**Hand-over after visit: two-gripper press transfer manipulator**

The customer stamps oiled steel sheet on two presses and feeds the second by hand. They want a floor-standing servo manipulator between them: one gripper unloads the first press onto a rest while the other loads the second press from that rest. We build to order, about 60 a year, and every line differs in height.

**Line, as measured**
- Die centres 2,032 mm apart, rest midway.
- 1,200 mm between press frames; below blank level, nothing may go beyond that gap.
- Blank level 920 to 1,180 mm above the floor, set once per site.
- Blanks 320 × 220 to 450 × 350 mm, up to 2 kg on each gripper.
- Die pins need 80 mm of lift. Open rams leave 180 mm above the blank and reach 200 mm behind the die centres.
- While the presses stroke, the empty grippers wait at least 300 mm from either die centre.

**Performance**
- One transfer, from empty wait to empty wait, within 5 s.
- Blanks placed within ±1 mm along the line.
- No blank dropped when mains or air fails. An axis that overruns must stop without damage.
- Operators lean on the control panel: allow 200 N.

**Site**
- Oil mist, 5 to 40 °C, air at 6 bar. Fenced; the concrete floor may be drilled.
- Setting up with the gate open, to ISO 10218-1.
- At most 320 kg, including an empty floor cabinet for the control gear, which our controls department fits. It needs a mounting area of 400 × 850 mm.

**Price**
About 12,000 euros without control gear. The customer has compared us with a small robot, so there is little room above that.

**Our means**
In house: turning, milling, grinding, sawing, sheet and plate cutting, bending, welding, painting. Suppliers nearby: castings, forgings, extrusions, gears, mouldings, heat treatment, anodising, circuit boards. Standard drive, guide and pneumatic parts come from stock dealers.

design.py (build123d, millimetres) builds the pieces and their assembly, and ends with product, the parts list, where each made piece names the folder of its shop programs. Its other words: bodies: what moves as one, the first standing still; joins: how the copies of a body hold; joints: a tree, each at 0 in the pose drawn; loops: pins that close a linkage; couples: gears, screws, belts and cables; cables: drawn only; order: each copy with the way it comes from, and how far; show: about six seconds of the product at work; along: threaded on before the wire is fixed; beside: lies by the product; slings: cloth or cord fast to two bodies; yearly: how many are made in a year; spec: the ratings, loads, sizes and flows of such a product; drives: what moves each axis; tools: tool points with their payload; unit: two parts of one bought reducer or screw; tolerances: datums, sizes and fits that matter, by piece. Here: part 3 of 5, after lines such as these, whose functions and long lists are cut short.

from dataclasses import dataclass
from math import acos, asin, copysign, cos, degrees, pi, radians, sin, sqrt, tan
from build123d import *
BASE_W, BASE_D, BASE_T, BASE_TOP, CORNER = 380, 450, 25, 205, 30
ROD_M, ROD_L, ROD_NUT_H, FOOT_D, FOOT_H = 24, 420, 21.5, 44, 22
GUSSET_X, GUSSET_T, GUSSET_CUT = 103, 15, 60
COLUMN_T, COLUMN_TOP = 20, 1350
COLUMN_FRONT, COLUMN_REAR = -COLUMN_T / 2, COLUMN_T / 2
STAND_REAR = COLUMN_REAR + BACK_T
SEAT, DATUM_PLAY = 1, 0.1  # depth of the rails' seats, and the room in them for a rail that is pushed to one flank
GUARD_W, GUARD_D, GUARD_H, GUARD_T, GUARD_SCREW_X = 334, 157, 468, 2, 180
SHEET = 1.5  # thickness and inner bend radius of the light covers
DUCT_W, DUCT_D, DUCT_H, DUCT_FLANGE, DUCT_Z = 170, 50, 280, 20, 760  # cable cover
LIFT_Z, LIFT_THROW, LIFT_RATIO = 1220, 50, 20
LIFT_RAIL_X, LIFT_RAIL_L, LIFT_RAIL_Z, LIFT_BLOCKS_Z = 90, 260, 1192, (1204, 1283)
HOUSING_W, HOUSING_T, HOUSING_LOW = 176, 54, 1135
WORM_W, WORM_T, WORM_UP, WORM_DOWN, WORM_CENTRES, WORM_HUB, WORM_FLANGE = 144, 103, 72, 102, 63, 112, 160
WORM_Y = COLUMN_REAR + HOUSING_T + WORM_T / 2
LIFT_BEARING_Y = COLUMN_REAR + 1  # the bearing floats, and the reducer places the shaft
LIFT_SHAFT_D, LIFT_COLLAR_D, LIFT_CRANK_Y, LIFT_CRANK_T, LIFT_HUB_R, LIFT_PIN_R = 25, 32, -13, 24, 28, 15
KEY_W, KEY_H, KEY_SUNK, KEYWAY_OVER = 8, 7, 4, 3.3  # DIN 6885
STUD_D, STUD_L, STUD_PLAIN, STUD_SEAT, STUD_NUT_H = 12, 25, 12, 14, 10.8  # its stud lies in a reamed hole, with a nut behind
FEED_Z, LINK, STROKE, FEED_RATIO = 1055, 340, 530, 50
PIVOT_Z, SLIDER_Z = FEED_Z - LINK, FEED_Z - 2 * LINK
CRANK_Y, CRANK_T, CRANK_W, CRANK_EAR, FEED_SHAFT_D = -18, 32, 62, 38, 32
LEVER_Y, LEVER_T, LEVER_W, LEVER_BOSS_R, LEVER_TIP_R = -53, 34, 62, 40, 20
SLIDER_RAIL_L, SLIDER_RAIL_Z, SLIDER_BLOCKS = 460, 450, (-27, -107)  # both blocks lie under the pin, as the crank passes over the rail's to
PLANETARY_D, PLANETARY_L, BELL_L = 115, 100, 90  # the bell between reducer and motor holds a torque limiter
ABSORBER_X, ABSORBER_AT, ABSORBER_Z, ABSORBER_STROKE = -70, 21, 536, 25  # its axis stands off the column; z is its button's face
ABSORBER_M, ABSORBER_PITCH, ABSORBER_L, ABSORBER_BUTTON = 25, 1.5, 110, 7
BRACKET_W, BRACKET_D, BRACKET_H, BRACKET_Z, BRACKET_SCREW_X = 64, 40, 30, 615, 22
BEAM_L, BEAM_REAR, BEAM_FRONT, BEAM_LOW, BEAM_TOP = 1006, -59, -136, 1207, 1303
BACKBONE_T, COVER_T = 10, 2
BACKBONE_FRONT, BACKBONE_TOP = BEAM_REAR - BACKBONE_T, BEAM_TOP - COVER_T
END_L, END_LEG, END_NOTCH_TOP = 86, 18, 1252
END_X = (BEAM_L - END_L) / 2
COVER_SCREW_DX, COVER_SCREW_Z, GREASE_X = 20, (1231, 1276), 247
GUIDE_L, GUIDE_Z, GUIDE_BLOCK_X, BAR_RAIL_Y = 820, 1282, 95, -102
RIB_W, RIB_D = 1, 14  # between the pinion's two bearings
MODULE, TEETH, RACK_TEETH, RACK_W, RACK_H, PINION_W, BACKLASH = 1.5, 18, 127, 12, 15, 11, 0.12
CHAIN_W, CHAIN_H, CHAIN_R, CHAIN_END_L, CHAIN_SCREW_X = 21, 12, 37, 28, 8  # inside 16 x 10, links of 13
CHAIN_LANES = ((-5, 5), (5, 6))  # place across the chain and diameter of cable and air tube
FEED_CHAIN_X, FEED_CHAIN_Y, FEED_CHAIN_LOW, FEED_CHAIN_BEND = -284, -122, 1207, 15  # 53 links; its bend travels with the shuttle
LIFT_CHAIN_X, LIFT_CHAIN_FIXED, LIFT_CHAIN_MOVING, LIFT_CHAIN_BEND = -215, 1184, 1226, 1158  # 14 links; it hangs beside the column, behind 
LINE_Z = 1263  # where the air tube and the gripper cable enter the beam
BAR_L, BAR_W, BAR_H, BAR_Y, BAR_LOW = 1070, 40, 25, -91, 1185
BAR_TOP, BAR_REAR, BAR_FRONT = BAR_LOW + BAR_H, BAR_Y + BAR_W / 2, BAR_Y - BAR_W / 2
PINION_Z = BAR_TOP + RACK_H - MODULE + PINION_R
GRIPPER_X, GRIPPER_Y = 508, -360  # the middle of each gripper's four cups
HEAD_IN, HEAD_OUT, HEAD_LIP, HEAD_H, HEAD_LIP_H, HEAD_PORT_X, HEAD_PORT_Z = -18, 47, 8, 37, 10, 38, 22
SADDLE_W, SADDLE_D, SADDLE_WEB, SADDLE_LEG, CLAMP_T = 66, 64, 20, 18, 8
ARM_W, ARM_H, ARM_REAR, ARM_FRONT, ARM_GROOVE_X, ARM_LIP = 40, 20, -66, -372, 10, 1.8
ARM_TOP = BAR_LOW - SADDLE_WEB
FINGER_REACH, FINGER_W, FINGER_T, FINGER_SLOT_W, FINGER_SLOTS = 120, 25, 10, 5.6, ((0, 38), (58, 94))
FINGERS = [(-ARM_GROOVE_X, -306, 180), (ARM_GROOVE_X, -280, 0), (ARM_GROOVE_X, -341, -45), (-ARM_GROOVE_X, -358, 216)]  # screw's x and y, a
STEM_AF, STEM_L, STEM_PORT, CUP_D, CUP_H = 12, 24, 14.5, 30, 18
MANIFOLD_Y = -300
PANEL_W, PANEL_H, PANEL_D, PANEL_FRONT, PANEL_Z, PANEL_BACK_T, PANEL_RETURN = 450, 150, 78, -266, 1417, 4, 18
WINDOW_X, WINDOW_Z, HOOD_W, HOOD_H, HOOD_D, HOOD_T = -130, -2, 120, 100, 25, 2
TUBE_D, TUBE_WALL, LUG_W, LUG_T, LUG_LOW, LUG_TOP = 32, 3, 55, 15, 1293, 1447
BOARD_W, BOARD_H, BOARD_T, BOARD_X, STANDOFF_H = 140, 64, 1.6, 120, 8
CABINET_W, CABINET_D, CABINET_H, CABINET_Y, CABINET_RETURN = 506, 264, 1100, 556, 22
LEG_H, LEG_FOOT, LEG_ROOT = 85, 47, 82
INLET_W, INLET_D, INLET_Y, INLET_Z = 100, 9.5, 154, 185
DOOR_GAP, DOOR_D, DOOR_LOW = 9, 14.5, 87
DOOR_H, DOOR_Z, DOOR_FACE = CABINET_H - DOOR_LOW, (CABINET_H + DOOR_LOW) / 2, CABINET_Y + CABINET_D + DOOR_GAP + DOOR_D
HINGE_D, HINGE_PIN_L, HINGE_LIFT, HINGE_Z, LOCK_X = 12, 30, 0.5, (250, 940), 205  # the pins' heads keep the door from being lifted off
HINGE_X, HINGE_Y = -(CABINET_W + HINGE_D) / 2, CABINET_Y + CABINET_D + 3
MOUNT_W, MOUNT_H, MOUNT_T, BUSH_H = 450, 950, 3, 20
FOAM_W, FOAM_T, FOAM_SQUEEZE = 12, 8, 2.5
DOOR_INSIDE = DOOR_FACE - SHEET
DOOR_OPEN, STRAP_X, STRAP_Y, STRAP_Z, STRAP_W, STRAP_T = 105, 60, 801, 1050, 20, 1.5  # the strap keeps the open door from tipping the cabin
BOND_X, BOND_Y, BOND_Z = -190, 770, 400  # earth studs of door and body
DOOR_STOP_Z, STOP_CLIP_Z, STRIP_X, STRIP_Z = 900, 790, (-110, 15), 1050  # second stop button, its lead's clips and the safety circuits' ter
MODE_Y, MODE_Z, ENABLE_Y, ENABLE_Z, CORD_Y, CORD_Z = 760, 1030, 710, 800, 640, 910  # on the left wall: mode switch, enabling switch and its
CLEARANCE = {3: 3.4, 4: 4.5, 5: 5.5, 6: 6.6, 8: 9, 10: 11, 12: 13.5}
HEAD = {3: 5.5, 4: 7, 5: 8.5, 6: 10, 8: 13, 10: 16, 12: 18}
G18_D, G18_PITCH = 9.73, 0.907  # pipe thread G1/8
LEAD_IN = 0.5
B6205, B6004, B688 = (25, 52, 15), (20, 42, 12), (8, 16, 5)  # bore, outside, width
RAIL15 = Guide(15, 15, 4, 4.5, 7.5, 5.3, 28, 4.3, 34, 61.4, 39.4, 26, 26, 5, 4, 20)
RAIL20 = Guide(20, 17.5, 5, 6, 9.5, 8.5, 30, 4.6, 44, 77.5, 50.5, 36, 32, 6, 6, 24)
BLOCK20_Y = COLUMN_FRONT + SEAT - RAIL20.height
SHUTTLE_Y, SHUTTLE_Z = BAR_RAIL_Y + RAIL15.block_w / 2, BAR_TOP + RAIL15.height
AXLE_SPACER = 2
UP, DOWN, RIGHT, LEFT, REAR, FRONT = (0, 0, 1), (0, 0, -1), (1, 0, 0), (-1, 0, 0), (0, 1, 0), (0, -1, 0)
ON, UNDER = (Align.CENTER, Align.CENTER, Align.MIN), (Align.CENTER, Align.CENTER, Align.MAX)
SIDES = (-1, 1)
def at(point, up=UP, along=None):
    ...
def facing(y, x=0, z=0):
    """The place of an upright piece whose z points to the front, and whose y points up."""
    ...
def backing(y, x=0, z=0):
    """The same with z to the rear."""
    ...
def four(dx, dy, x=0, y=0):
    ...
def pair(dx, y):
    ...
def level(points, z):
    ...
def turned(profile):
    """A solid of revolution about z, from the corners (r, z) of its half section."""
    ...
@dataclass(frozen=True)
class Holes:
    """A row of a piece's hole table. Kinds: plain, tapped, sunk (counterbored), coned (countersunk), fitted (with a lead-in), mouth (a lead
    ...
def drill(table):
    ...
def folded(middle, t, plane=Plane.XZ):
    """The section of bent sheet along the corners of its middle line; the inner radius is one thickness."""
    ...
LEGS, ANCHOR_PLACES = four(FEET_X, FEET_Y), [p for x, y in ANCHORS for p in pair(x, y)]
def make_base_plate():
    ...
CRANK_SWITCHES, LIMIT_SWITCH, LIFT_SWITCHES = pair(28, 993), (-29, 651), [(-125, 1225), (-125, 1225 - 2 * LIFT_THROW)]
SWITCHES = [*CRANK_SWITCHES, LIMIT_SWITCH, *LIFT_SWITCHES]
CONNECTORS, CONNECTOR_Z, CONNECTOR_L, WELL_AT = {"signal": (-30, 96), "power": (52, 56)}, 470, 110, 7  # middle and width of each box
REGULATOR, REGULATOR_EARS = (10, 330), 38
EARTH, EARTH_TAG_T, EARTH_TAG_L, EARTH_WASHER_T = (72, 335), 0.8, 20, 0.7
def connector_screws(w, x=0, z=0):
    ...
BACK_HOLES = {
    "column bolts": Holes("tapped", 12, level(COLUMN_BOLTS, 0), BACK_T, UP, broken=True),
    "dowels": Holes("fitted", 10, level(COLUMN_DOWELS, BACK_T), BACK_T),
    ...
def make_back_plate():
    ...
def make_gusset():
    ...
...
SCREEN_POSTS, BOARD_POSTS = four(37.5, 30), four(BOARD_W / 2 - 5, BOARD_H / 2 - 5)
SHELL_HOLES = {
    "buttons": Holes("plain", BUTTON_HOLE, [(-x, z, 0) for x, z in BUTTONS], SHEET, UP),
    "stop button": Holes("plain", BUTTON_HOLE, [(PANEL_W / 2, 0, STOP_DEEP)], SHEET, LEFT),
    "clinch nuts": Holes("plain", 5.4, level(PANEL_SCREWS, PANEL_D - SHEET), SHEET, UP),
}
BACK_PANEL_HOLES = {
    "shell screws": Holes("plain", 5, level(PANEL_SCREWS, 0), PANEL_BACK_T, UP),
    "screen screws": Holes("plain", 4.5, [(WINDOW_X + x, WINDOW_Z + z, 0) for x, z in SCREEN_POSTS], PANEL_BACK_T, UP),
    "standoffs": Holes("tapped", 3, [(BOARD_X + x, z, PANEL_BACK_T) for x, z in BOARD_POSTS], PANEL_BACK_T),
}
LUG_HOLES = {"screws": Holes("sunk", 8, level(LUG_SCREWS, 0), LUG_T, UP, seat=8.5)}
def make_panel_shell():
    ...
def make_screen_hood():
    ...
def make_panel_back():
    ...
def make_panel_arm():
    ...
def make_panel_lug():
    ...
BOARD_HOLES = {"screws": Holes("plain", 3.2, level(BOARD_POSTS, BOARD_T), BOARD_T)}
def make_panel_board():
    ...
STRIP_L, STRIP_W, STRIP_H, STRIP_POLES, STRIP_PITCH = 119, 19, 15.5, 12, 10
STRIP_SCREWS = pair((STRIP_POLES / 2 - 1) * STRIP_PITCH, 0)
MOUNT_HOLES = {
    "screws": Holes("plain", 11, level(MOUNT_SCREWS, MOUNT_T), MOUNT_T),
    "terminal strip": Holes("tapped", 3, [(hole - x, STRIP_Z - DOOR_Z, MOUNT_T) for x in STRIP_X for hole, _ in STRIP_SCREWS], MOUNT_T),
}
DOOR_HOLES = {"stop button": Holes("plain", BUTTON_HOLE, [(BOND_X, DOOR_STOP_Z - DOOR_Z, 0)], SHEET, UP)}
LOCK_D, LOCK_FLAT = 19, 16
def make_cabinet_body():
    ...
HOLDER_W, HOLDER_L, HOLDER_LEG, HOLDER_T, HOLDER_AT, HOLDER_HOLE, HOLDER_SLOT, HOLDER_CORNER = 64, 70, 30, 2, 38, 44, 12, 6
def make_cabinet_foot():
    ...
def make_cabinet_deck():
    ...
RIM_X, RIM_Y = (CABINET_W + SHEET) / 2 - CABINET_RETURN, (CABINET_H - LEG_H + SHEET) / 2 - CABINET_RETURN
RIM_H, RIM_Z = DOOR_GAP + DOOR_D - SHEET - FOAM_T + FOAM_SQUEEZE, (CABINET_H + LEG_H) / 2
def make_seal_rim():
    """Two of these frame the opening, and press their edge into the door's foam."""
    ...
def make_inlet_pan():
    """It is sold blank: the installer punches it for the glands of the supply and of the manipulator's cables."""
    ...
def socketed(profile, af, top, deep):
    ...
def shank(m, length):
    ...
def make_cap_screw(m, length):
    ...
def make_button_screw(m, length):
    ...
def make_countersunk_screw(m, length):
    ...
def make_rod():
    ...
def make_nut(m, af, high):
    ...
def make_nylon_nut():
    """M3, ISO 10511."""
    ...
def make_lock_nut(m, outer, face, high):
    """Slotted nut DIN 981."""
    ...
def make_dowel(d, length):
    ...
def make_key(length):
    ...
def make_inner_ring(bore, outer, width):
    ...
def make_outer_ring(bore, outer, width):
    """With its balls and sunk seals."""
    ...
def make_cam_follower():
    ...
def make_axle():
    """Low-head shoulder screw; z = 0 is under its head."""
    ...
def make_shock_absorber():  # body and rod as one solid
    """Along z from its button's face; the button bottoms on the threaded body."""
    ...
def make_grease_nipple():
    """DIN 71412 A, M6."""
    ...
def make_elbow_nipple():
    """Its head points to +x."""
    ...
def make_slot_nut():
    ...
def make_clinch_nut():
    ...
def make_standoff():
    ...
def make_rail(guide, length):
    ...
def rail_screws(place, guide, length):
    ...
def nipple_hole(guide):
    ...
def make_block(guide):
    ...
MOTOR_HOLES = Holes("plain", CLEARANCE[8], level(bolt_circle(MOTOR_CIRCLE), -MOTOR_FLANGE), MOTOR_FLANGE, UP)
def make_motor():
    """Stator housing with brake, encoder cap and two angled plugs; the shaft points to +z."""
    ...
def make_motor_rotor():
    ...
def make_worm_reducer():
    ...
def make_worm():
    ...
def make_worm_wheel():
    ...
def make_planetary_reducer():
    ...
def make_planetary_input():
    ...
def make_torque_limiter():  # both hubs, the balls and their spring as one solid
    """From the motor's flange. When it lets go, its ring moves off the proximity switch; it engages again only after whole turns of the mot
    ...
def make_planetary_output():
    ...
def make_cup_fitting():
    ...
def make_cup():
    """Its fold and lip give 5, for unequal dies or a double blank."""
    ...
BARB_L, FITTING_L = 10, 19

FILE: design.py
def make_barb():
    with BuildPart() as barb:
        with BuildSketch():
            RegularPolygon(3.5, 6, major_radius=False)
        extrude(amount=3)
        add(turned([(0, -3), (2.5, -3), (2.5, 0), (1.4, 3), (1.4, 6), (1.8, 6), (1.3, BARB_L), (0, BARB_L)]))
        Cylinder(0.9, 30, mode=Mode.SUBTRACT)
    return barb.part


def make_push_in_fitting():
    with BuildPart() as fitting:
        with BuildSketch():
            RegularPolygon(6.5, 6, major_radius=False)
        extrude(amount=5)
        add(turned([(0, -6), (G18_D / 2, -6), (G18_D / 2, 0), (5.9, 0), (5.9, 16.5), (4, 16.5), (4, 17.7), (5, 17.7), (5, FITTING_L), (0, FITTING_L)]))
        add(turned([(0, -6), (2.25, -6), (2.25, 2), (3.1, 2), (3.1, FITTING_L), (0, FITTING_L)]), mode=Mode.SUBTRACT)
    return fitting.part


EJECTOR_HOLES = Holes("plain", CLEARANCE[4], [(0, EJECTOR_H - HEAD_PORT_Z, z) for z in EJECTOR_SCREWS], EJECTOR_H, FRONT)
ORING_AT = -NOSE_L / 2


def make_ejector():
    """Along z from the head's face. It is screwed onto the bar, its nose seals by an O-ring, and the elbows for air and cable stand free at its far end."""
    r, groove = NOSE_D / 2 - 0.05, ORING_BORE / 2
    with BuildPart() as ejector:
        with Locations((0, -HEAD_PORT_Z, 1)):
            Box(22, EJECTOR_H, EJECTOR_L - 1, align=(Align.CENTER, Align.MIN, Align.MIN))
        add(turned([(0, -NOSE_L), (r - LEAD_IN, -NOSE_L), (r, LEAD_IN - NOSE_L), (r, ORING_AT - 1), (groove, ORING_AT - 1), (groove, ORING_AT + 1), (r, ORING_AT + 1), (r, 1), (0, 1)]))
        Cylinder(2.5, 30, mode=Mode.SUBTRACT)
        with Locations(*[(s * ELBOW_SIDE, 0, EJECTOR_L) for s in SIDES]):
            Cylinder(4, ELBOW_AT - EJECTOR_L, align=ON)
        with Locations(*[at((s * ELBOW_SIDE, -ELBOW_DROP, ELBOW_AT), REAR) for s in SIDES]):
            Cylinder(4.9, ELBOW_DROP + 5, align=ON)
            Cylinder(3.1, ELBOW_DEEP, align=ON, mode=Mode.SUBTRACT)
        drill({"screws": EJECTOR_HOLES})
    return ejector.part


def make_oring():
    with BuildPart() as ring:
        Torus((ORING_BORE + ORING_CORD) / 2, ORING_CORD / 2)
    return ring.part


MANIFOLD_T, MANIFOLD_PORTS = 12, four(11, 10)


def make_manifold():
    with BuildPart() as manifold:
        Box(22, 36, MANIFOLD_T, align=UNDER)
        fillet(manifold.edges().filter_by(Axis.Z), 2)
        with Locations(*[at((x, y, -MANIFOLD_T / 2), (x, 0, 0)) for x, y in MANIFOLD_PORTS]):
            Cylinder(2.1, 6, align=UNDER, mode=Mode.SUBTRACT)
        with Locations(at((0, 18, -MANIFOLD_T / 2), REAR)):
            Cylinder(3.1, 8, align=UNDER, mode=Mode.SUBTRACT)
        Cylinder(2.75, 40, mode=Mode.SUBTRACT)
        with Locations((0, 0, -10)):
            Cylinder(5, 2, align=UNDER, mode=Mode.SUBTRACT)
    return manifold.part


SPLITTER_W, SPLITTER_DROP = 24, 13


def make_splitter():  # a push-in tee and a cable splitter on one bracket
    """Hooks round the bar's front edge: the lines come in at the front, and leave to both sides underneath."""
    with BuildPart() as splitter:
        with BuildSketch(Plane.YZ):
            front = -BAR_W / 2
            Polygon((BAR_W / 2, 0), (front, 0), (front, 28), (front - CHAIN_W, 28), (front - CHAIN_W, 14), (front, -SPLITTER_DROP), (BAR_W / 2, -SPLITTER_DROP), align=None)
        extrude(amount=SPLITTER_W / 2, both=True)
        with Locations((0, -10, 0)):
            Cylinder(2.75, 40, mode=Mode.SUBTRACT)
        with Locations((0, -10, -8)):
            Cylinder(5, 10, align=UNDER, mode=Mode.SUBTRACT)
    return splitter.part


CHAIN_END_HOLES = Holes("plain", CLEARANCE[3], level(pair(CHAIN_SCREW_X, 0), CHAIN_H), CHAIN_H)


def make_chain_end():  # with its strain relief as one solid
    with BuildPart() as end:
        Box(CHAIN_END_L, CHAIN_W, CHAIN_H, align=ON)
        for y, d in CHAIN_LANES:
            with Locations(at((0, y, CHAIN_H / 2), RIGHT)):
                Cylinder(d / 2, CHAIN_END_L, mode=Mode.SUBTRACT)
        drill({"screws": CHAIN_END_HOLES})
    return end.part


EAR_T = 4


def make_regulator():
    with BuildPart() as unit:
        Box(2 * REGULATOR_EARS + 14, 24, EAR_T, align=ON)
        Box(40, 40, 50, align=ON)
        with Locations(at((0, 0, 28), REAR)):
            Cylinder(15, 60, align=ON)  # knob
            Cylinder(18, 95, align=UNDER)  # bowl
        with Locations((0, 0, 50)):
            Cylinder(20, 14, align=ON)  # gauge with pressure switch
        with Locations(at((0, 0, 28), RIGHT)):
            Cylinder(7, 64)  # push-in inlet and outlet
        with Locations(*pair(REGULATOR_EARS, 0)):
            Cylinder(2.75, 2 * EAR_T, mode=Mode.SUBTRACT)
    return unit.part


# ---------------------------------------------------------------- Bought: electrical parts and cabinet fittings

CONNECTOR_H, GLAND_L, SWITCH_L, SWITCH_GAP = 55, 20, 60, 1.5
GLANDS = {  # x, y, thread and the end of its box (1 is the top) for each cable
    "signal": {"lift bottom": (-66, 45, 12, 1), "lift top": (-48, 45, 12, 1), "feed left": (-30, 45, 12, 1), "feed limit": (-12, 45, 12, 1), "feed right": (6, 45, 12, 1),
               "grippers": (-63, 72, 16, 1), "panel": (-41, 72, 16, 1), "feed encoder": (-19, 72, 16, 1), "lift encoder": (3, 72, 16, 1), "pressure": (-48, 72, 12, -1), "limiter": (-12, 45, 12, -1)},
    "power": {"feed power": (40, 57, 16, 1), "lift power": (64, 57, 16, 1), "earth": (64, 45, 12, -1)},
}


def make_connector(name):  # box, glands and insert as one solid
    """A terminal box with a gland for each cable; its lid carries the keyed insert and the locking pegs."""
    middle, w = CONNECTORS[name]
    with BuildPart() as box:
        with BuildSketch():
            RectangleRounded(w, CONNECTOR_L, 3)
        extrude(amount=CONNECTOR_H)
        with BuildSketch(Plane.XY.offset(CONNECTOR_H)):
            RectangleRounded(43, 84, 4)
            RectangleRounded(37, 78, 2, mode=Mode.SUBTRACT)
            Rectangle(30, 64)
            with Locations((17, 0)):
                Rectangle(6, 6)
        extrude(amount=12)
        with Locations(*[at((0, s * 25, CONNECTOR_H + 6), RIGHT) for s in SIDES]):
            Cylinder(3, 51)
        for x, y, m, end in GLANDS[name].values():
            with Locations(at((middle - x, end * CONNECTOR_L / 2, y - STAND_REAR), (0, end, 0))):
                Cylinder(m / 2 + 2, GLAND_L - 6, align=ON)
                Cylinder(m / 2, GLAND_L, align=ON)
        with Locations(*level(connector_screws(w), CONNECTOR_H)):
            CounterBoreHole(CLEARANCE[5] / 2, HEAD[5] / 2 + 0.75, CONNECTOR_H - EAR_T)
    return box.part


def make_terminal_strip():  # housing, tubes and screws as one solid
    with BuildPart() as strip:
        Box(STRIP_L, STRIP_W, STRIP_H, align=ON)
        with Locations((0, 0, STRIP_H)):
            with GridLocations(STRIP_PITCH, STRIP_W / 2, STRIP_POLES, 2):
                Hole(2.4, 4)
        with Locations(*STRIP_SCREWS):
            Cylinder(1.6, STRIP_H, align=ON, mode=Mode.SUBTRACT)
    return strip.part

def make_earth_tag():
    with BuildPart() as tag:
        with BuildSketch():
            Circle(6)
            Rectangle(4.5, EARTH_TAG_L, align=(Align.CENTER, Align.MIN))
            Circle(3.2, mode=Mode.SUBTRACT)
        extrude(amount=EARTH_TAG_T)
        with Locations(at((0, EARTH_TAG_L, 2.4), FRONT)):
            Cylinder(2.25, 10, align=ON)
    return tag.part


CLIP_AT = 45


def make_lead_clip():
    with BuildPart() as clip:
        Box(20, 20, 1.5, align=ON)
        Box(8, 10, 7, align=ON)
        with Locations(at((0, 0, STUD_FLANGE_T + 2.4), REAR)):
            Cylinder(1.75, 20, mode=Mode.SUBTRACT)
    return clip.part


def make_arm_grommet():
    r = TUBE_D / 2 - TUBE_WALL
    return turned([(4, -10), (r, -10), (r, 0), (TUBE_D / 2 + 1, 0), (TUBE_D / 2 + 1, 2), (4, 2)])


def make_slot_grommet():
    with BuildPart() as grommet:
        with BuildSketch():
            SlotOverall(LINE_WAY_L + 6, LINE_WAY_W + 6)
        extrude(amount=2)
        with BuildSketch():
            SlotOverall(LINE_WAY_L, LINE_WAY_W)
        extrude(amount=-BACKBONE_T)
        with BuildSketch():
            SlotOverall(LINE_WAY_L - 3, LINE_WAY_W - 3)
        extrude(amount=BACKBONE_T, both=True, mode=Mode.SUBTRACT)
    return grommet.part


def make_cord_grip():  # frame and rubber inserts as one solid
    """A split bar, which holds each line at one end of the cable cover."""
    with BuildPart() as grip:
        Box(DUCT_W - 8, GRIP_W, DUCT_D - SHEET - 2, align=ON)
        for x, y, d in LANES.values():
            with Locations(at((-x, 0, y - COLUMN_REAR), REAR)):
                Cylinder(d / 2, GRIP_W, mode=Mode.SUBTRACT)
        with Locations(*[(-x, 0, DUCT_D) for x in GRIP_SCREW_X]):
            CounterBoreHole(CLEARANCE[5] / 2, HEAD[5] / 2 + 0.5, DUCT_D - GRIP_SEAT)
    return grip.part


def make_twin_saddle():
    """Its screw draws it onto cable and air tube, each in a seat of its own size."""
    with BuildPart() as saddle:
        Box(10, BAR_W - 2, TWIN_H, align=UNDER)
        for y, d in TWIN_LANES:
            with Locations(at((0, y, -TWIN_DROP), RIGHT)):
                Cylinder(d / 2, 10, mode=Mode.SUBTRACT)
        with Locations((0, TWIN_SCREW, 0)):
            Cylinder(CLEARANCE[4] / 2, TWIN_H, align=UNDER, mode=Mode.SUBTRACT)
    return saddle.part


def make_proximity_switch():
    return turned([*shank(8, SWITCH_L), (4, 0), (0, 0)])


def make_push_button():
    return turned([(0, 2.3), (5.8, 2.3), (6, 1.5), (6.2, 1.5), (6.2, 2), (8.2, 2), (9, 1), (9, 0), (8, 0), (8, -15), (7, -15), (7, -26), (0, -26)])


def make_stop_button():
    return turned([(0, 27), (8, 26.5), (13, 24), (15, 19), (15, 13), (6.5, 13), (6.5, 5), (10, 5), (10, 0), (8, 0), (8, -10), (7.8, -10), (7.8, -30), (0, -30)])


MODE_BEZEL, MODE_RIM, MODE_FACE, MODE_TALL, MODE_DEPTH, MODE_PANEL = 30, 9, 19, 42, 45, 2


def make_mode_switch():
    with BuildPart() as head:
        Cylinder(MODE_BEZEL / 2, MODE_RIM, align=ON)
        chamfer(head.edges().group_by(Axis.Z)[-1], 1.5)
        Cylinder(11, 16, align=UNDER)
        with Locations((0, 11.5, 0)):
            Box(3, 2.4, 0.8 * SHEET, align=UNDER)  # lug in the hole's notch
        with Locations((0, 0, 2)):
            Cylinder(MODE_FACE / 2 + 0.15, MODE_RIM, align=ON, mode=Mode.SUBTRACT)
        with Locations((0, 0, -2)):
            Cylinder(8, 14, align=UNDER, mode=Mode.SUBTRACT)
    return head.part


def make_mode_switch_nut():
    with BuildPart() as nut:
        with Locations((0, 0, -MODE_PANEL)):
            Cylinder(14.3, 5, align=UNDER)
            Cylinder(11, 5, align=UNDER, mode=Mode.SUBTRACT)
            with PolarLocations(14.6, 12):
                Cylinder(1.2, 5, align=UNDER, mode=Mode.SUBTRACT)
    return nut.part


def make_mode_key():
    """The lock's plug with its key."""
    with BuildPart() as key:
        with Locations((0, 0, 2)):
            Cylinder(MODE_FACE / 2, MODE_RIM - 0.5, align=ON)
        chamfer(key.edges().group_by(Axis.Z)[-1], 0.6)
        with BuildSketch(Plane.YZ):
            with Locations((0, MODE_RIM)):
                Rectangle(8, MODE_TALL - MODE_RIM - 12, align=(Align.CENTER, Align.MIN))
            with Locations((0, MODE_TALL - 10)):
                RectangleRounded(24, 20, 7)
            with Locations((0, MODE_TALL - 5)):
                Circle(2.5, mode=Mode.SUBTRACT)
        extrude(amount=1, both=True)
    return key.part


def make_mode_contacts():
    with BuildPart() as blocks:
        with Locations((0, 0, -12)):
            Box(30, 34, 8, align=UNDER)  # carrier, clamped on the barrel
            Cylinder(11.05, 4, align=UNDER, mode=Mode.SUBTRACT)
        with Locations(*level(pair(10, 0), -MODE_DEPTH)):
            Box(9.8, 40, MODE_DEPTH - 20, align=ON)
        with Locations(*level(four(10, 15), -MODE_DEPTH)):
            Cylinder(3.3, 4, align=ON, mode=Mode.SUBTRACT)
        with Locations(*level(four(10, 15), 3 - MODE_DEPTH)):
            Cylinder(2.9, 2)  # terminal screws
        with Locations(*level(four(10, 20), 8 - MODE_DEPTH)):
            Box(5, 8, 4, mode=Mode.SUBTRACT)  # wire entries
    return blocks.part


ENABLE_D, ENABLE_L, ENABLE_HEAD_D, ENABLE_HEAD_H, ENABLE_BOOT = 42, 125, 54, 45, 30


def make_enabling_switch():  # housing, paddle and buttons as one solid
    """A hand grip; z = 0 is the underside of its head, by which it hangs."""
    r, head = ENABLE_D / 2, ENABLE_HEAD_D / 2
    with BuildPart() as grip:
        add(turned([(0, ENABLE_HEAD_H), (head - 4, ENABLE_HEAD_H), (head, ENABLE_HEAD_H - 4), (head, 0), (r, 0), (r, 6 - ENABLE_L), (r - 6, -ENABLE_L), (8, -ENABLE_L),
                    (5, -ENABLE_L - ENABLE_BOOT), (0, -ENABLE_L - ENABLE_BOOT)]))
        with BuildSketch(Plane((r - 5, 0, -50), UP, RIGHT)):  # gap round the paddle
            SlotOverall(70, 20)
            SlotOverall(66, 16, mode=Mode.SUBTRACT)
        extrude(amount=5, mode=Mode.SUBTRACT)
        with Locations(*[(0, s * 11, ENABLE_HEAD_H) for s in SIDES]):
            Cylinder(7, 3, align=ON)  # jog buttons
    return grip.part


def make_cable_gland():
    with BuildPart() as gland:
        with BuildSketch():
            RegularPolygon(9.5, 6, major_radius=False)
        extrude(amount=3.5)
        add(turned([(0, -8), (8, -8), (8, 0), (7.6, 0), (7.6, 5.5), (10.6, 5.5), (10.6, 19), (10, 20.1), (7.6, 25), (0, 25)]))
        Cylinder(3.5, 50, mode=Mode.SUBTRACT)
    return gland.part


SCREEN_H = PANEL_D - SHEET - HOOD_D
SCREEN_HOLES = Holes("tapped", 4, level(SCREEN_POSTS, 0), 9, UP)


def make_touch_panel():
    with BuildPart() as screen:
        with Locations((0, 0, SCREEN_H)):
            Box(HOOD_W, HOOD_H, 6, align=UNDER)
            Box(100, 80, 32, align=UNDER)
            Box(96, 56, 0.6, align=UNDER, mode=Mode.SUBTRACT)
        with Locations(*SCREEN_POSTS):
            Cylinder(5, SCREEN_H - 30, align=ON)
        drill({"screws": SCREEN_HOLES})
    return screen.part


HINGE_THREAD = Holes("tapped", 5, [(0, 0, 0)], 12)


def hinge_half(side):
    """Barrel and flag; the lower half has its flag to the front and is tapped for the pin, the upper has it to the rear."""
    high = HINGE_PIN_L - HINGE_LIFT * (side > 0)
    with BuildPart() as half:
        with Locations((0, 0, side * high / 2)):
            Cylinder(HINGE_D / 2 - 0.2, high)
            with Locations((HINGE_D / 2, 0, 0)):
                Box(3, 15, high, align=(Align.MAX, Align.MIN if side > 0 else Align.MAX, Align.CENTER))
        drill({"pin": Holes("plain", 6.1, [(0, 0, high)], high) if side > 0 else HINGE_THREAD})
    return half.part


def make_hinge_pin():
    """Shoulder screw; z = 0 is the end of its shoulder."""
    top = HINGE_PIN_L + 4.5
    return socketed([*shank(5, 9.5), (2.5, -2.4), (1.93, -2.4), (1.93, 0), (3, 0), (3, HINGE_PIN_L), (5, HINGE_PIN_L), (5, top - 0.4), (4.6, top), (0, top)], 3, top, 2.4)


def make_hinge_pin_half():
    return hinge_half(-1)


def make_hinge_eye_half():
    return hinge_half(1)


LOCK_L, CAM_T, CAM_W, CAM_REACH, CAM_LAND, CAM_RISE = DOOR_GAP + DOOR_D + SHEET, 4, 20, 43, 29, 2.5


def make_lock_barrel():
    with BuildPart() as barrel:
        Cylinder(LOCK_D / 2, LOCK_L - 0.2, align=UNDER)
        Box(LOCK_D, LOCK_FLAT, 2 * LOCK_L, mode=Mode.INTERSECT)
        Cylinder(11.5, 2.5, align=ON)
        Cylinder(6.55, 3 * LOCK_L, mode=Mode.SUBTRACT)
    return barrel.part


def make_lock_plug():
    with BuildPart() as plug:
        with Locations((0, 0, 2.5)):
            Cylinder(6.5, LOCK_L + 2.5, align=UNDER)
            Box(2.3, 7.8, 20, mode=Mode.SUBTRACT)
        Box(7, 7, LOCK_L + CAM_T, align=UNDER)
    return plug.part


def make_lock_cam():
    with BuildPart() as cam:
        with BuildSketch(Plane.XY.offset(-LOCK_L)):
            SlotCenterPoint((CAM_W / 4 - CAM_REACH / 2, 0), (0, 0), CAM_W)
            Rectangle(7, 7, mode=Mode.SUBTRACT)
        extrude(amount=-CAM_T)
        with BuildSketch(Plane.YZ.offset(-15)):  # lead-ins
            for s in SIDES:
                Polygon(*[(s, -LOCK_L), (10.5 * s, -LOCK_L), (10.5 * s, -LOCK_L - 3.9)][::-s], align=None)
        extrude(amount=-CAM_REACH, mode=Mode.SUBTRACT)
        with BuildSketch(Plane.XZ):  # the long ramp draws the door onto its seal through a third of the key's turn
            Polygon((-CAM_LAND, -LOCK_L), (-CAM_REACH - 1, -LOCK_L), (-CAM_REACH - 1, -LOCK_L - CAM_RISE), align=None)
        extrude(amount=CAM_W, both=True, mode=Mode.SUBTRACT)
    return cam.part


def make_door_seal():
    with BuildPart() as seal:
        with BuildSketch():
            RectangleRounded(2 * RIM_X + FOAM_W, 2 * RIM_Y + FOAM_W, 6)
            RectangleRounded(2 * RIM_X - FOAM_W, 2 * RIM_Y - FOAM_W, 3, mode=Mode.SUBTRACT)
        extrude(amount=FOAM_T)
    return seal.part


STUD_FLANGE_T = 1


def make_weld_stud():
    return turned([(0, 0), (3.75, 0), (3.75, STUD_FLANGE_T), (2.67, STUD_FLANGE_T), (2.67, 2), (3, 2), (3, 15.4), (2.4, 16), (0, 16)])


STRAP_BUSH_H = 25
STRAP_TOP = CABINET_H - SHEET - STRAP_BUSH_H
STRAP_EYES = [Vector(STRAP_X, STRAP_Y, STRAP_TOP - STRAP_T / 2), Vector(STRAP_X, DOOR_INSIDE - STRAP_T / 2, STRAP_Z)]
STRAP_L = round(((STRAP_EYES[1] - (HINGE_X, HINGE_Y, 0)).rotate(Axis.Z, DOOR_OPEN) + (HINGE_X, HINGE_Y, 0) - STRAP_EYES[0]).length)


def make_door_strap():
    """As it hangs behind the shut door."""
    roof, door = STRAP_EYES
    low, fold = (roof.Z + door.Z + door.Y - roof.Y - STRAP_L) / 2, roof.Y + 20
    with BuildPart() as strap:
        middle = [(roof.Y - 12, roof.Z), (fold, roof.Z), (fold, low), (door.Y, low), (door.Y, door.Z + 12)]
        extrude(folded(middle, STRAP_T, Plane.YZ.offset(STRAP_X)), amount=STRAP_W / 2, both=True)
        with Locations(at(roof), at(door, FRONT)):
            Cylinder(4.2, 2 * STRAP_T, mode=Mode.SUBTRACT)
    return strap.part


# ---------------------------------------------------------------- Where the pieces stand

BASE = Pos(0, 0, BASE_TOP - BASE_T)
BACK, COLUMN, HOUSING = facing(STAND_REAR), facing(COLUMN_REAR), facing(COLUMN_REAR + HOUSING_T)
GUARD = backing(COLUMN_FRONT - GUARD_D, 0, BASE_TOP)
DUCT = facing(COLUMN_REAR + DUCT_D, 0, DUCT_Z)
RAILS = [at((x, COLUMN_FRONT + SEAT, z), FRONT, UP) for x, z, _ in COLUMN_RAILS]
HALF_TURN = Rot(0, 0, 180)
WORM_CASE, LIFT_SHAFT, LIFT_CRANK = facing(WORM_Y, 0, LIFT_Z), backing(LIFT_BEARING_Y, 0, LIFT_Z) * HALF_TURN, facing(LIFT_CRANK_Y, 0, LIFT_Z) * HALF_TURN
PLANETARY, CRANK, LEVER = facing(COLUMN_REAR, 0, FEED_Z), facing(CRANK_Y, 0, FEED_Z), facing(LEVER_Y, 0, PIVOT_Z)
MOTORS = [at((WORM_FLANGE, WORM_Y, LIFT_Z - WORM_CENTRES), LEFT, FRONT), PLANETARY * Pos(0, 0, -PLANETARY_L - BELL_L)]
CRANK_PIN_AT, SLIDER, CAP = facing(CRANK_Y, 0, PIVOT_Z), facing(BLOCK20_Y, 0, SLIDER_Z), facing(LEVER_Y - LEVER_T - CAP_GAP, 0, PIVOT_Z)
FOOT_CAP = CAP * Pos(0, -LINK, 0)
CARRIAGE, BACKBONE, COVER = facing(BLOCK20_Y), facing(BEAM_REAR), backing(BEAM_FRONT)
BEAM_RAIL, BAR_RAIL = facing(BACKBONE_FRONT + SEAT, 0, GUIDE_Z), Pos(0, BAR_RAIL_Y, BAR_TOP)
SHUTTLE, BAR, HANGER = facing(SHUTTLE_Y, 0, SHUTTLE_Z), Pos(0, BAR_Y, BAR_LOW), facing(HANGER_Y, 0, BAR_LOW)
PINION_Y = SHUTTLE_Y + AXLE_SPACER + PINION_W
AXLE_RINGS = [facing(PINION_Y - k * (B688[2] + RIB_W), 0, PINION_Z) for k in (0, 1)]
AXLE_END = SHUTTLE_Y - UPRIGHT_FACE
BRACKET, STRIKER = facing(COLUMN_FRONT, ABSORBER_X, BRACKET_Z), SLIDER * Pos(ABSORBER_X, STRIKER_Y, 0)
ABSORBER = Pos(ABSORBER_X, COLUMN_FRONT - ABSORBER_AT, ABSORBER_Z)
SWITCHES_AT = [facing((CRANK_Y if (x, z) in CRANK_SWITCHES else BLOCK20_Y) + SWITCH_GAP, x, z) for x, z in SWITCHES]
LIMITER_SWITCH = MOTORS[1] * at((0, -LIMITER_RING_D / 2 - SWITCH_GAP, LIMITER_SWITCH_Z), REAR)
OUTWARD = (HALF_TURN, Location())  # of two blocks on one rail, each has its grease nipple at the outer end
LIFT_BLOCKS = [place * Pos(z - LIFT_RAIL_Z, 0, 0) * turn for z, turn in zip(LIFT_BLOCKS_Z, OUTWARD) for place in RAILS[:2]]
SLIDER_BLOCKS_AT = [RAILS[2] * Pos(SLIDER_Z + y - SLIDER_RAIL_Z, 0, 0) * turn for y, turn in zip(sorted(SLIDER_BLOCKS), OUTWARD)]
BEAM_BLOCKS, BAR_BLOCKS = [[rail * Pos(s * GUIDE_BLOCK_X, 0, 0) * turn for s, turn in zip(SIDES, OUTWARD)] for rail in (BEAM_RAIL, BAR_RAIL)]
TO_GREASE_HOLE = (0, BEAM_FRONT - BEAM_NIPPLE_Y, COVER_SCREW_Z[1] - GUIDE_Z)
ELBOW_NIPPLES = [at(nipple_hole(RAIL15).places(block)[0].position, (s, 0, 0), aim) for block, s, aim in zip(BEAM_BLOCKS + BAR_BLOCKS, 2 * SIDES, (UP, TO_GREASE_HOLE, FRONT, FRONT))]
CHAIN_PLATE, HOOK, SHELF = facing(COLUMN_REAR + CHAIN_PLATE_T), at((END_L / 2 - END_X, FEED_CHAIN_Y, HOOK_TOP), DOWN, RIGHT), at((0, BAR_FRONT, SHELF_TOP), DOWN, RIGHT)
CHAIN_ENDS = [at((LIFT_CHAIN_X, COLUMN_REAR + CHAIN_PLATE_T, LIFT_CHAIN_FIXED), REAR, UP), at((LIFT_CHAIN_X, BEAM_REAR, LIFT_CHAIN_MOVING), REAR, UP),
              at((FEED_CHAIN_X, FEED_CHAIN_Y, HOOK_TOP - HOOK_T), DOWN, RIGHT), at((FEED_CHAIN_X, FEED_CHAIN_Y, SHELF_TOP), UP, LEFT)]  # on column, backbone, bracket and shelf
LINE_CLAMPS = [at((LINE_CLAMP_X, BEAM_REAR, LINE_CLAMP_Z), FRONT, RIGHT), *[at((COLUMN_CLAMP_X, COLUMN_REAR, z), FRONT, UP) for z in COLUMN_CLAMP_Z]]
HEADS = [at((s * GRIPPER_X, BAR_Y, BAR_TOP), UP, (s, 0, 0)) for s in SIDES]
EJECTORS = [place * at((HEAD_IN, 0, HEAD_PORT_Z), LEFT, FRONT) for place in HEADS]
SADDLES = [Pos(s * GRIPPER_X, SADDLE_Y, ARM_TOP) for s in SIDES]
CLAMPS = [place * Pos(0, 0, -ARM_H - CLAMP_T) for place in SADDLES]
FINGERS_AT = [Location((s * GRIPPER_X + x, y, ARM_TOP), angle) for s in SIDES for x, y, angle in FINGERS]
STEMS = [place * Pos(FINGER_REACH, 0, 0) for place in FINGERS_AT]
MANIFOLDS = [(s * GRIPPER_X - ARM_GROOVE_X, MANIFOLD_Y, ARM_TOP - ARM_H) for s in SIDES]
SHELL, PANEL_BACK, LUG = backing(PANEL_FRONT, 0, PANEL_Z), facing(PANEL_FRONT + PANEL_D + PANEL_BACK_T, 0, PANEL_Z), facing(COLUMN_REAR + LUG_T)
BOARD = PANEL_BACK * Pos(BOARD_X, 0, PANEL_BACK_T + STANDOFF_H)
BUTTONS_AT = SHELL_HOLES["buttons"].places(SHELL) + SHELL_HOLES["stop button"].places(SHELL)
DOOR, MOUNT = facing(DOOR_FACE, 0, DOOR_Z), backing(CABINET_Y + SHEET + BUSH_H, 0, DOOR_Z)
LOCK = backing(DOOR_FACE, LOCK_X, DOOR_Z)
DOOR_STOP, STRIPS = DOOR_HOLES["stop button"].places(DOOR)[0], [MOUNT * Pos(-x, STRIP_Z - DOOR_Z, MOUNT_T) for x in STRIP_X]
MODE_SWITCH, CORD_GLAND = at((-CABINET_W / 2, MODE_Y, MODE_Z), LEFT, FRONT), at((-CABINET_W / 2, CORD_Y, CORD_Z), LEFT, FRONT)
HOLDER, ENABLING = at((-CABINET_W / 2, ENABLE_Y, ENABLE_Z), DOWN, LEFT), at((-CABINET_W / 2 - HOLDER_AT, ENABLE_Y, ENABLE_Z), UP, LEFT)
SOLES = [Location((i * (CABINET_W / 2 - SHEET), CABINET_Y + (CABINET_D + j * (CABINET_D - 2 * SHEET)) / 2, 0), 90 * k) for k, (i, j) in enumerate(((-1, -1), (1, -1), (1, 1), (-1, 1)))]
EARTHS = [backing(STAND_REAR, *EARTH), at((SHEET - CABINET_W / 2 + STUD_FLANGE_T, BOND_Y, BOND_Z), RIGHT, FRONT), at((BOND_X, DOOR_INSIDE - STUD_FLANGE_T, BOND_Z), FRONT, LEFT)]
STOP_CLIPS = [place * Pos(0, BOND_Z - STOP_CLIP_Z, -STUD_FLANGE_T) for place in EARTHS[1:]]
STRAP_ON_ROOF, STRAP_ON_DOOR = at((STRAP_X, STRAP_Y, STRAP_TOP), DOWN), facing(DOOR_INSIDE, STRAP_X, STRAP_Z)
FLIP = Rot(180, 0, 0)


def from_behind(holes, place):
    """Seats of screws that enter these through holes from their far side."""
    return [p * FLIP for p in holes.places(place, holes.deep)]


if __name__ == "__main__":
    m4x16, m5x12, m5x20, m8x25, m10x25 = make_cap_screw(4, 16), make_cap_screw(5, 12), make_cap_screw(5, 20), make_cap_screw(8, 25), make_cap_screw(10, 25)
    button4x10, button5x10, button5x16 = make_button_screw(4, 10), make_button_screw(5, 10), make_button_screw(5, 16)
    rod, rod_nut, foot, gusset = make_rod(), make_nut(ROD_M, 36, ROD_NUT_H), make_foot(), make_gusset()
    block20, block15, rail15, lift_rail = make_block(RAIL20), make_block(RAIL15), make_rail(RAIL15, GUIDE_L), make_rail(RAIL20, LIFT_RAIL_L)
    motor, rotor, follower, slot_nut = make_motor(), make_motor_rotor(), make_cam_follower(), make_slot_nut()
    saddle, stop_button, button_nut, clip, button3x20 = make_twin_saddle(), make_stop_button(), make_nut(16, 19, 2.5), make_lead_clip(), make_button_screw(3, 20)

    def copies(piece, places):
        return [place * piece for place in places]

    followers = [LIFT_CRANK * Pos(0, -LIFT_THROW, LIFT_CRANK_T), LEVER * Pos(0, LINK, LEVER_T)]
    pivot_rings = [LEVER * Pos(0, 0, LEVER_SHOULDER + k * B6205[2]) for k in (0, 1)]
    foot_rings = [SLIDER * Pos(0, 0, FOOT_AT + k * B6004[2]) for k in (0, 1)]
    assembly = Compound(children=[
        BASE * make_base_plate(),  # Base plate-1
        BACK * make_back_plate(),  # Back plate-1
        *copies(gusset, [at((x, STAND_REAR, BASE_TOP), RIGHT, REAR) for x in (-GUSSET_X, GUSSET_X - GUSSET_T)]),  # Gusset
        *copies(rod, [Pos(x, y, ROD_L + 1) for x, y in LEGS]),  # Levelling screw
        *copies(rod_nut, [Pos(x, y, z) for z in (BASE_TOP, BASE_TOP - BASE_T - ROD_NUT_H) for x, y in LEGS]),  # Levelling nut
        *copies(foot, [Pos(x, y, 0) for x, y in LEGS]),  # Foot
        COLUMN * make_column(),  # Column-1
        *copies(make_dowel(10, 36), COLUMN_HOLES["stand dowels"].places(COLUMN, 38)),  # Column dowel
        *copies(make_cap_screw(12, 40), COLUMN_HOLES["stand bolts"].places(COLUMN)),  # Column bolt
        GUARD * make_guard(),  # Guard-1
        *copies(button5x10, GUARD_HOLES["flanges"].places(GUARD) + GUARD_HOLES["tabs"].places(GUARD)),  # Guard screw
        DUCT * make_cable_cover(),  # Cable cover-1
        *copies(button5x10, DUCT_HOLES["flanges"].places(DUCT)),  # Cable cover screw
        *copies(make_cord_grip(), [backing(COLUMN_REAR, 0, z) for z in GRIP_Z]),  # Cord grip
        *copies(m5x20, COLUMN_HOLES["cord grip screws"].places(COLUMN, -GRIP_SEAT)),  # Cord grip screw
        CHAIN_PLATE * make_chain_plate(),  # Chain plate-1
        *copies(make_cap_screw(5, 16), CHAIN_PLATE_HOLES["column screws"].places(CHAIN_PLATE)),  # Chain plate screw
        *copies(lift_rail, RAILS[:2]),  # Lift rail
        RAILS[2] * make_rail(RAIL20, SLIDER_RAIL_L),  # Slider rail-1
        *copies(m5x20, [p for place, rail in zip(RAILS, COLUMN_RAILS) for p in rail_screws(place, RAIL20, rail[2])]),  # Column rail screw
        *copies(make_proximity_switch(), [*SWITCHES_AT, LIMITER_SWITCH]),  # Proximity switch
        *copies(make_nut(8, 13, 4), [backing(COLUMN_REAR, x, z) for x, z in SWITCHES] + BELL_HOLES["switch"].places(MOTORS[1])),  # Switch nut
        backing(STAND_REAR, CONNECTORS["power"][0], CONNECTOR_Z) * make_connector("power"),  # Power connector-1
        backing(STAND_REAR, CONNECTORS["signal"][0], CONNECTOR_Z) * make_connector("signal"),  # Signal connector-1
        *copies(make_earth_tag(), EARTHS),  # Earth terminal
        *copies(sleeve(11, 6.4, EARTH_WASHER_T), [place * Pos(0, 0, EARTH_TAG_T) for place in EARTHS]),  # Earth lock washer
        EARTHS[0] * Pos(0, 0, EARTH_TAG_T + EARTH_WASHER_T) * make_cap_screw(6, 12),  # Earth screw-1
        backing(STAND_REAR, *REGULATOR) * make_regulator(),  # Filter regulator-1
        *copies(m5x12, BACK_HOLES["connectors"].places(BACK, -EAR_T) + BACK_HOLES["regulator"].places(BACK, -EAR_T)),  # Service screw

        HOUSING * make_lift_housing(),  # Lift housing-1
        *copies(make_dowel(8, 24), COLUMN_HOLES["housing dowels"].places(COLUMN, COLUMN_T + 12)),  # Housing dowel
        *copies(m10x25, COLUMN_HOLES["housing screws"].places(COLUMN)),  # Housing screw
        WORM_CASE * make_worm_reducer(),  # Lift reducer-1
        MOTORS[0] * make_worm(),  # Lift reducer worm-1
        WORM_CASE * HALF_TURN * make_worm_wheel(),  # Lift reducer wheel-1
        *copies(make_cap_screw(8, 50), HOUSING_HOLES["reducer screws"].places(HOUSING)),  # Lift reducer screw
        MOTORS[0] * motor,  # Lift motor-1
        MOTORS[0] * rotor,  # Lift motor rotor-1
        LIFT_SHAFT * make_lift_shaft(),  # Lift shaft-1
        LIFT_SHAFT * make_inner_ring(*B6205),  # Lift bearing inner ring-1
        LIFT_SHAFT * make_outer_ring(*B6205),  # Lift bearing outer ring-1
        LIFT_SHAFT * Pos(0, 0, B6205[2]) * make_lift_spacer(),  # Lift spacer-1
        LIFT_SHAFT * at((0, KEY_SUNK - LIFT_SHAFT_D / 2, LIFT_KEYS["crank"][0]), FRONT, UP) * make_key(LIFT_KEYS["crank"][1]),  # Crank key-1

        LIFT_SHAFT * at((0, KEY_SUNK - LIFT_SHAFT_D / 2, LIFT_KEYS["wheel"][0]), FRONT, UP) * make_key(LIFT_KEYS["wheel"][1]),  # Wheel key-1
        LIFT_SHAFT * Pos(0, 0, WORM_HUB_Z + WORM_HUB) * make_end_washer(),  # End washer-1
        LIFT_SHAFT * Pos(0, 0, WORM_HUB_Z + WORM_HUB + WASHER_T) * m10x25,  # End screw, thread lock-1
        LIFT_CRANK * make_lift_crank(),  # Lift crank-1
        LIFT_CRANK_HOLES["clamp screw"].places(LIFT_CRANK)[0] * make_cap_screw(8, 45),  # Lift clamp screw, thread lock-1
        followers[0] * follower,  # Lift follower-1

        PLANETARY * make_planetary_reducer(),  # Feed reducer-1
        MOTORS[1] * make_planetary_input(),  # Feed reducer input-1
        PLANETARY * make_planetary_output(),  # Feed reducer output-1
        *copies(m10x25, COLUMN_HOLES["feed reducer screws"].places(COLUMN)),  # Feed reducer screw
        MOTORS[1] * make_torque_limiter(),  # Torque limiter-1
        MOTORS[1] * make_motor_bell(),  # Motor bell-1
        *copies(make_cap_screw(8, 90), BELL_HOLES["reducer screws"].places(MOTORS[1])),  # Bell screw
        MOTORS[1] * motor,  # Feed motor-1
        MOTORS[1] * rotor,  # Feed motor rotor-1
        *copies(m8x25, [p for place in MOTORS for p in MOTOR_HOLES.places(place)]),  # Motor screw
        CRANK * make_feed_crank(),  # Feed crank-1
        CRANK_HOLES["clamp screw"].places(CRANK)[0] * make_cap_screw(12, 45),  # Crank clamp screw, thread lock-1
        CRANK_PIN_AT * make_crank_pin(),  # Crank pin-1
        CRANK_PIN_AT * Pos(0, 0, CRANK_T) * make_pin_spacer(),  # Pin spacer-1
        *copies(make_inner_ring(*B6205), pivot_rings),  # Pivot bearing inner ring
        *copies(make_outer_ring(*B6205), pivot_rings),  # Pivot bearing outer ring
        CRANK_PIN_AT * Pos(0, 0, PIVOT_END) * make_lock_nut(25, 38, 32, 7),  # Pivot lock nut-1
        LEVER * make_lever(),  # Lever-1
        followers[1] * follower,  # Feed follower-1
        *copies(make_nut(STUD_D, 18, STUD_NUT_H), [place * Pos(0, 0, -STUD_SEAT) * FLIP for place in followers]),  # Follower nut, thread lock
        CAP * make_joint_cap(),  # Joint cap-1
        *copies(make_countersunk_screw(5, 25), CAP_HOLES["screws"].places(CAP)),  # Cap screw
        FOOT_CAP * make_foot_cap(),  # Foot cap-1
        *copies(m4x16, FOOT_CAP_HOLES["screws"].places(FOOT_CAP)),  # Foot cap screw
        *copies(block20, SLIDER_BLOCKS_AT),  # Slider block
        SLIDER * make_slider_plate(),  # Slider plate-1
        SLIDER * make_slider_pin(),  # Slider pin-1
        *copies(m5x12, SLIDER_HOLES["block screws"].places(SLIDER)),  # Slider screw
        *copies(make_inner_ring(*B6004), foot_rings),  # Foot bearing inner ring
        *copies(make_outer_ring(*B6004), foot_rings),  # Foot bearing outer ring
        SLIDER * Pos(0, 0, FOOT_END) * make_pin_washer(),  # Pin washer-1
        SLIDER * Pos(0, 0, FOOT_END + PIN_WASHER_T) * make_cap_screw(8, 45),  # Slider pin screw, thread lock-1
        STRIKER * make_striker(),  # Striker-1
        *copies(make_cap_screw(8, 30), SLIDER_HOLES["striker screws"].places(SLIDER)),  # Striker screw, thread lock
        BRACKET * make_absorber_bracket(),  # Absorber bracket-1
        *copies(make_cap_screw(8, 50), BRACKET_HOLES["screws"].places(BRACKET)),  # Absorber bracket screw
        ABSORBER * make_shock_absorber(),  # Shock absorber-1
        BRACKET_HOLES["absorber"].places(BRACKET)[0] * make_nut(ABSORBER_M, 30, 8),  # Absorber nut-1

        *copies(block20, LIFT_BLOCKS),  # Lift block
        *copies(make_grease_nipple(), [nipple_hole(RAIL20).places(place)[0] for place in LIFT_BLOCKS + SLIDER_BLOCKS_AT]),  # Grease nipple
        CARRIAGE * make_carriage(),  # Carriage-1
        *copies(make_cap_screw(5, 16), CARRIAGE_HOLES["block screws"].places(CARRIAGE)),  # Carriage screw
        BACKBONE * make_backbone(),  # Backbone-1
        *copies(make_dowel(8, 24), BACKBONE_HOLES["dowels"].places(BACKBONE, 25)),  # Backbone dowel
        *copies(make_countersunk_screw(8, 25), BACKBONE_HOLES["carriage screws"].places(BACKBONE)),  # Backbone screw, thread lock
        BEAM_RAIL * rail15,  # Beam rail-1
        *copies(m4x16, rail_screws(BEAM_RAIL, RAIL15, GUIDE_L)),  # Beam rail screw
        at((0, BACKBONE_FRONT - RACK_W, FIXED_RACK_TOP), REAR, RIGHT) * make_fixed_rack(),  # Fixed rack-1
        *copies(m5x20, from_behind(BACKBONE_HOLES["rack screws"], BACKBONE)),  # Fixed rack screw
        facing(BACKBONE_FRONT, -END_X) * make_left_end_block(),  # Left end block-1
        facing(BACKBONE_FRONT, END_X) * make_right_end_block(),  # Right end block-1
        *copies(m8x25, from_behind(BACKBONE_HOLES["end block screws"], BACKBONE)),  # End block screw
        COVER * make_beam_cover(),  # Beam cover-1
        *copies(button5x10, COVER_HOLES["screws"].places(COVER)),  # Beam cover screw
        *copies(saddle, LINE_CLAMPS),  # Line clamp
        *copies(m4x16, [place * Pos(0, TWIN_SCREW, -TWIN_H) * FLIP for place in LINE_CLAMPS]),  # Line clamp screw
        backing(BEAM_REAR, LINE_WAY_X, LINE_Z) * make_slot_grommet(),  # Slot grommet-1
        HOOK * make_chain_bracket(),  # Chain bracket-1
        *copies(button4x10, HOOK_HOLES["end block screws"].places(HOOK)),  # Chain bracket screw
        *copies(make_chain_end(), CHAIN_ENDS),  # Energy chain end
        *copies(button3x20, [p for place in CHAIN_ENDS for p in CHAIN_END_HOLES.places(place)]),  # Chain screw
        *copies(make_nylon_nut(), HOOK_HOLES["chain screws"].places(HOOK) + from_behind(SHELF_HOLES["chain screws"], SHELF)),  # Chain nut

        SHUTTLE * make_shuttle(),  # Shuttle-1
        *copies(block15, BEAM_BLOCKS),  # Beam block
        *copies(block15, BAR_BLOCKS),  # Bar block
        *copies(make_elbow_nipple(), ELBOW_NIPPLES),  # Elbow nipple
        *copies(make_button_screw(4, 16), SHUTTLE_HOLES["beam block screws"].places(SHUTTLE)),  # Beam block screw
        *copies(m4x16, from_behind(SHUTTLE_HOLES["bar block screws"], SHUTTLE)),  # Bar block screw
        backing(PINION_Y, 0, PINION_Z) * make_axle(),  # Axle-1
        facing(SHUTTLE_Y + AXLE_SPACER, 0, PINION_Z) * sleeve(10.5, 8.1, AXLE_SPACER),  # Axle spacer-1
        AXLE_RINGS[0] * Pos(0, 0, B688[2]) * sleeve(10.5, 8.1, RIB_W),  # Axle shim-1
        *copies(make_inner_ring(*B688), AXLE_RINGS),  # Axle bearing inner ring
        *copies(make_outer_ring(*B688), AXLE_RINGS),  # Axle bearing outer ring
        facing(AXLE_END, 0, PINION_Z) * sleeve(12, 6.4, 1.6),  # Axle washer-1
        facing(AXLE_END - 1.6, 0, PINION_Z) * make_nut(6, 10, 5.2),  # Axle nut, thread lock-1
        at((0, PINION_Y, PINION_Z), FRONT, UP) * make_pinion(),  # Pinion-1

        BAR * make_feed_bar(),  # Feed bar-1
        BAR_RAIL * rail15,  # Bar rail-1
        *copies(m4x16, rail_screws(BAR_RAIL, RAIL15, GUIDE_L)),  # Bar rail screw
        facing(BAR_REAR, 0, BAR_TOP) * make_bar_rack(),  # Bar rack-1
        *copies(make_cap_screw(4, 25), BAR_HOLES["rack screws"].places(BAR)),  # Bar rack screw
        SHELF * make_chain_shelf(),  # Chain shelf-1
        *copies(button4x10, SHELF_HOLES["bar screws"].places(SHELF)),  # Shelf screw
        HANGER * make_hanger(),  # Hanger-1
        *copies(make_dowel(6, 16), HANGER_HOLES["dowels"].places(HANGER, 8)),  # Hanger dowel
        *copies(make_cap_screw(8, 30), from_behind(HANGER_HOLES["screws"], HANGER)),  # Hanger screw
        BAR * Pos(SPLITTER_X, 0, 0) * make_splitter(),  # Line splitter-1
        BAR_HOLES["splitter screw"].places(BAR, -8)[0] * button5x16,  # Splitter screw-1
        *copies(saddle, [BAR * Pos(x, 0, 0) for x in BAR_GRIP_X]),  # Bar cord grip
        *copies(m4x16, BAR_HOLES["grip screws"].places(BAR, -TWIN_H)),  # Bar grip screw
        *copies(make_bar_head(), HEADS),  # Bar head
        *copies(make_ejector(), EJECTORS),  # Ejector
        *copies(make_oring(), [place * Pos(0, 0, ORING_AT) for place in EJECTORS]),  # Ejector O-ring
        *copies(make_cap_screw(4, 40), [p for place in EJECTORS for p in EJECTOR_HOLES.places(place)]),  # Ejector screw
        *copies(make_push_in_fitting(), [HEAD_HOLES["outlet"].places(place)[0] for place in HEADS]),  # Vacuum fitting
        *copies(make_saddle(), SADDLES),  # Saddle
        *copies(make_cap_screw(6, 50), [p for place in SADDLES for p in SADDLE_HOLES["bar screws"].places(place)]),  # Saddle screw
        *copies(make_clamp_plate(), CLAMPS),  # Clamp plate
        *copies(make_cap_screw(6, 25), [p for place in CLAMPS for p in CLAMP_HOLES["screws"].places(place)]),  # Arm clamp screw
        *copies(make_gripper_arm(), [facing(ARM_REAR, s * GRIPPER_X, ARM_TOP - ARM_H / 2) for s in SIDES]),  # Gripper arm
        *copies(make_finger(), FINGERS_AT),  # Finger
        *copies(slot_nut, [Pos(place.position) * Pos(0, 0, -ARM_LIP) for place in FINGERS_AT] + [Pos(p) * Pos(0, 0, ARM_LIP) * FLIP for p in MANIFOLDS]),  # Slot nut
        *copies(button5x16, [place * Pos(0, 0, FINGER_T) for place in FINGERS_AT]),  # Finger screw
        *copies(make_cup_stem(), STEMS),  # Cup stem
        *copies(make_countersunk_screw(5, 16), [place * Pos(0, 0, FINGER_T) for place in STEMS]),  # Stem screw, thread lock
        *copies(make_cup_fitting(), [place * Pos(0, 0, -STEM_L) for place in STEMS]),  # Suction cup fitting
        *copies(make_cup(), [place * Pos(0, 0, -STEM_L) for place in STEMS]),  # Suction cup
        *copies(make_barb(), [STEM_HOLES["tube port"].places(place)[0] for place in STEMS]),  # Tube barb
        *copies(make_manifold(), [Pos(p) for p in MANIFOLDS]),  # Vacuum manifold
        *copies(button5x16, [Pos(p) * Pos(0, 0, -10) * FLIP for p in MANIFOLDS]),  # Manifold screw

        LUG * make_panel_lug(),  # Panel lug-1
        *copies(make_cap_screw(8, 16), LUG_HOLES["screws"].places(LUG)),  # Lug screw
        LUG * Pos(0, PANEL_Z, 0) * make_panel_arm(),  # Panel arm-1
        backing(COLUMN_REAR + LUG_T, 0, PANEL_Z) * make_arm_grommet(),  # Arm grommet-1
        PANEL_BACK * make_panel_back(),  # Panel back-1
        SHELL * make_panel_shell(),  # Panel shell-1
        backing(PANEL_FRONT + SHEET, WINDOW_X, PANEL_Z + WINDOW_Z) * make_screen_hood(),  # Screen hood-1
        *copies(make_clinch_nut(), SHELL_HOLES["clinch nuts"].places(SHELL)),  # Clinch nut
        *copies(button4x10, BACK_PANEL_HOLES["shell screws"].places(PANEL_BACK)),  # Shell screw
        PANEL_BACK * Pos(WINDOW_X, WINDOW_Z, PANEL_BACK_T) * make_touch_panel(),  # Touch panel-1
        *copies(button4x10, BACK_PANEL_HOLES["screen screws"].places(PANEL_BACK)),  # Touch panel screw
        *copies(make_push_button(), BUTTONS_AT[:-1]),  # Push button
        *copies(stop_button, [BUTTONS_AT[-1], DOOR_STOP]),  # Emergency stop button
        *copies(button_nut, [place * Pos(0, 0, -SHEET) * FLIP for place in [*BUTTONS_AT, DOOR_STOP]]),  # Button nut
        *copies(make_standoff(), BACK_PANEL_HOLES["standoffs"].places(PANEL_BACK)),  # Standoff
        BOARD * make_panel_board(),  # Panel board-1
        *copies(make_button_screw(3, 6), BOARD_HOLES["screws"].places(BOARD)),  # Board screw

        backing(CABINET_Y) * make_cabinet_body(),  # Cabinet body-1
        *copies(make_cabinet_deck(), [Pos(0, CABINET_Y, LEG_H), at((0, CABINET_Y, CABINET_H), DOWN, LEFT)]),  # Cabinet deck
        *copies(make_cabinet_foot(), SOLES),  # Cabinet foot
        at((CABINET_W / 2 - SHEET - INLET_D, CABINET_Y + INLET_Y, INLET_Z), RIGHT, REAR) * make_inlet_pan(),  # Inlet pan-1
        *copies(make_seal_rim(), [at((0, CABINET_Y + CABINET_D, RIM_Z + s * (RIM_Y + SHEET / 2)), (0, 0, -s), (-s, 0, 0)) for s in SIDES]),  # Seal rim
        *copies(sleeve(20, 8, BUSH_H), MOUNT_HOLES["screws"].places(MOUNT, MOUNT_T + BUSH_H)),  # Weld bush
        STRAP_ON_ROOF * Pos(0, 0, -STRAP_BUSH_H) * sleeve(30, 8, STRAP_BUSH_H),  # Strap bush-1
        *copies(make_weld_stud(), [*[place * Pos(0, 0, -STUD_FLANGE_T) for place in EARTHS[1:]], STRAP_ON_DOOR]),  # Weld stud
        *copies(clip, [place * Pos(0, CLIP_AT, -STUD_FLANGE_T) for place in EARTHS[1:]]),  # Earth lead clip
        *copies(clip, STOP_CLIPS),  # Stop lead clip
        make_door_strap(),  # Door strap-1
        STRAP_ON_ROOF * Pos(0, 0, STRAP_T) * make_cap_screw(8, 16),  # Strap screw-1
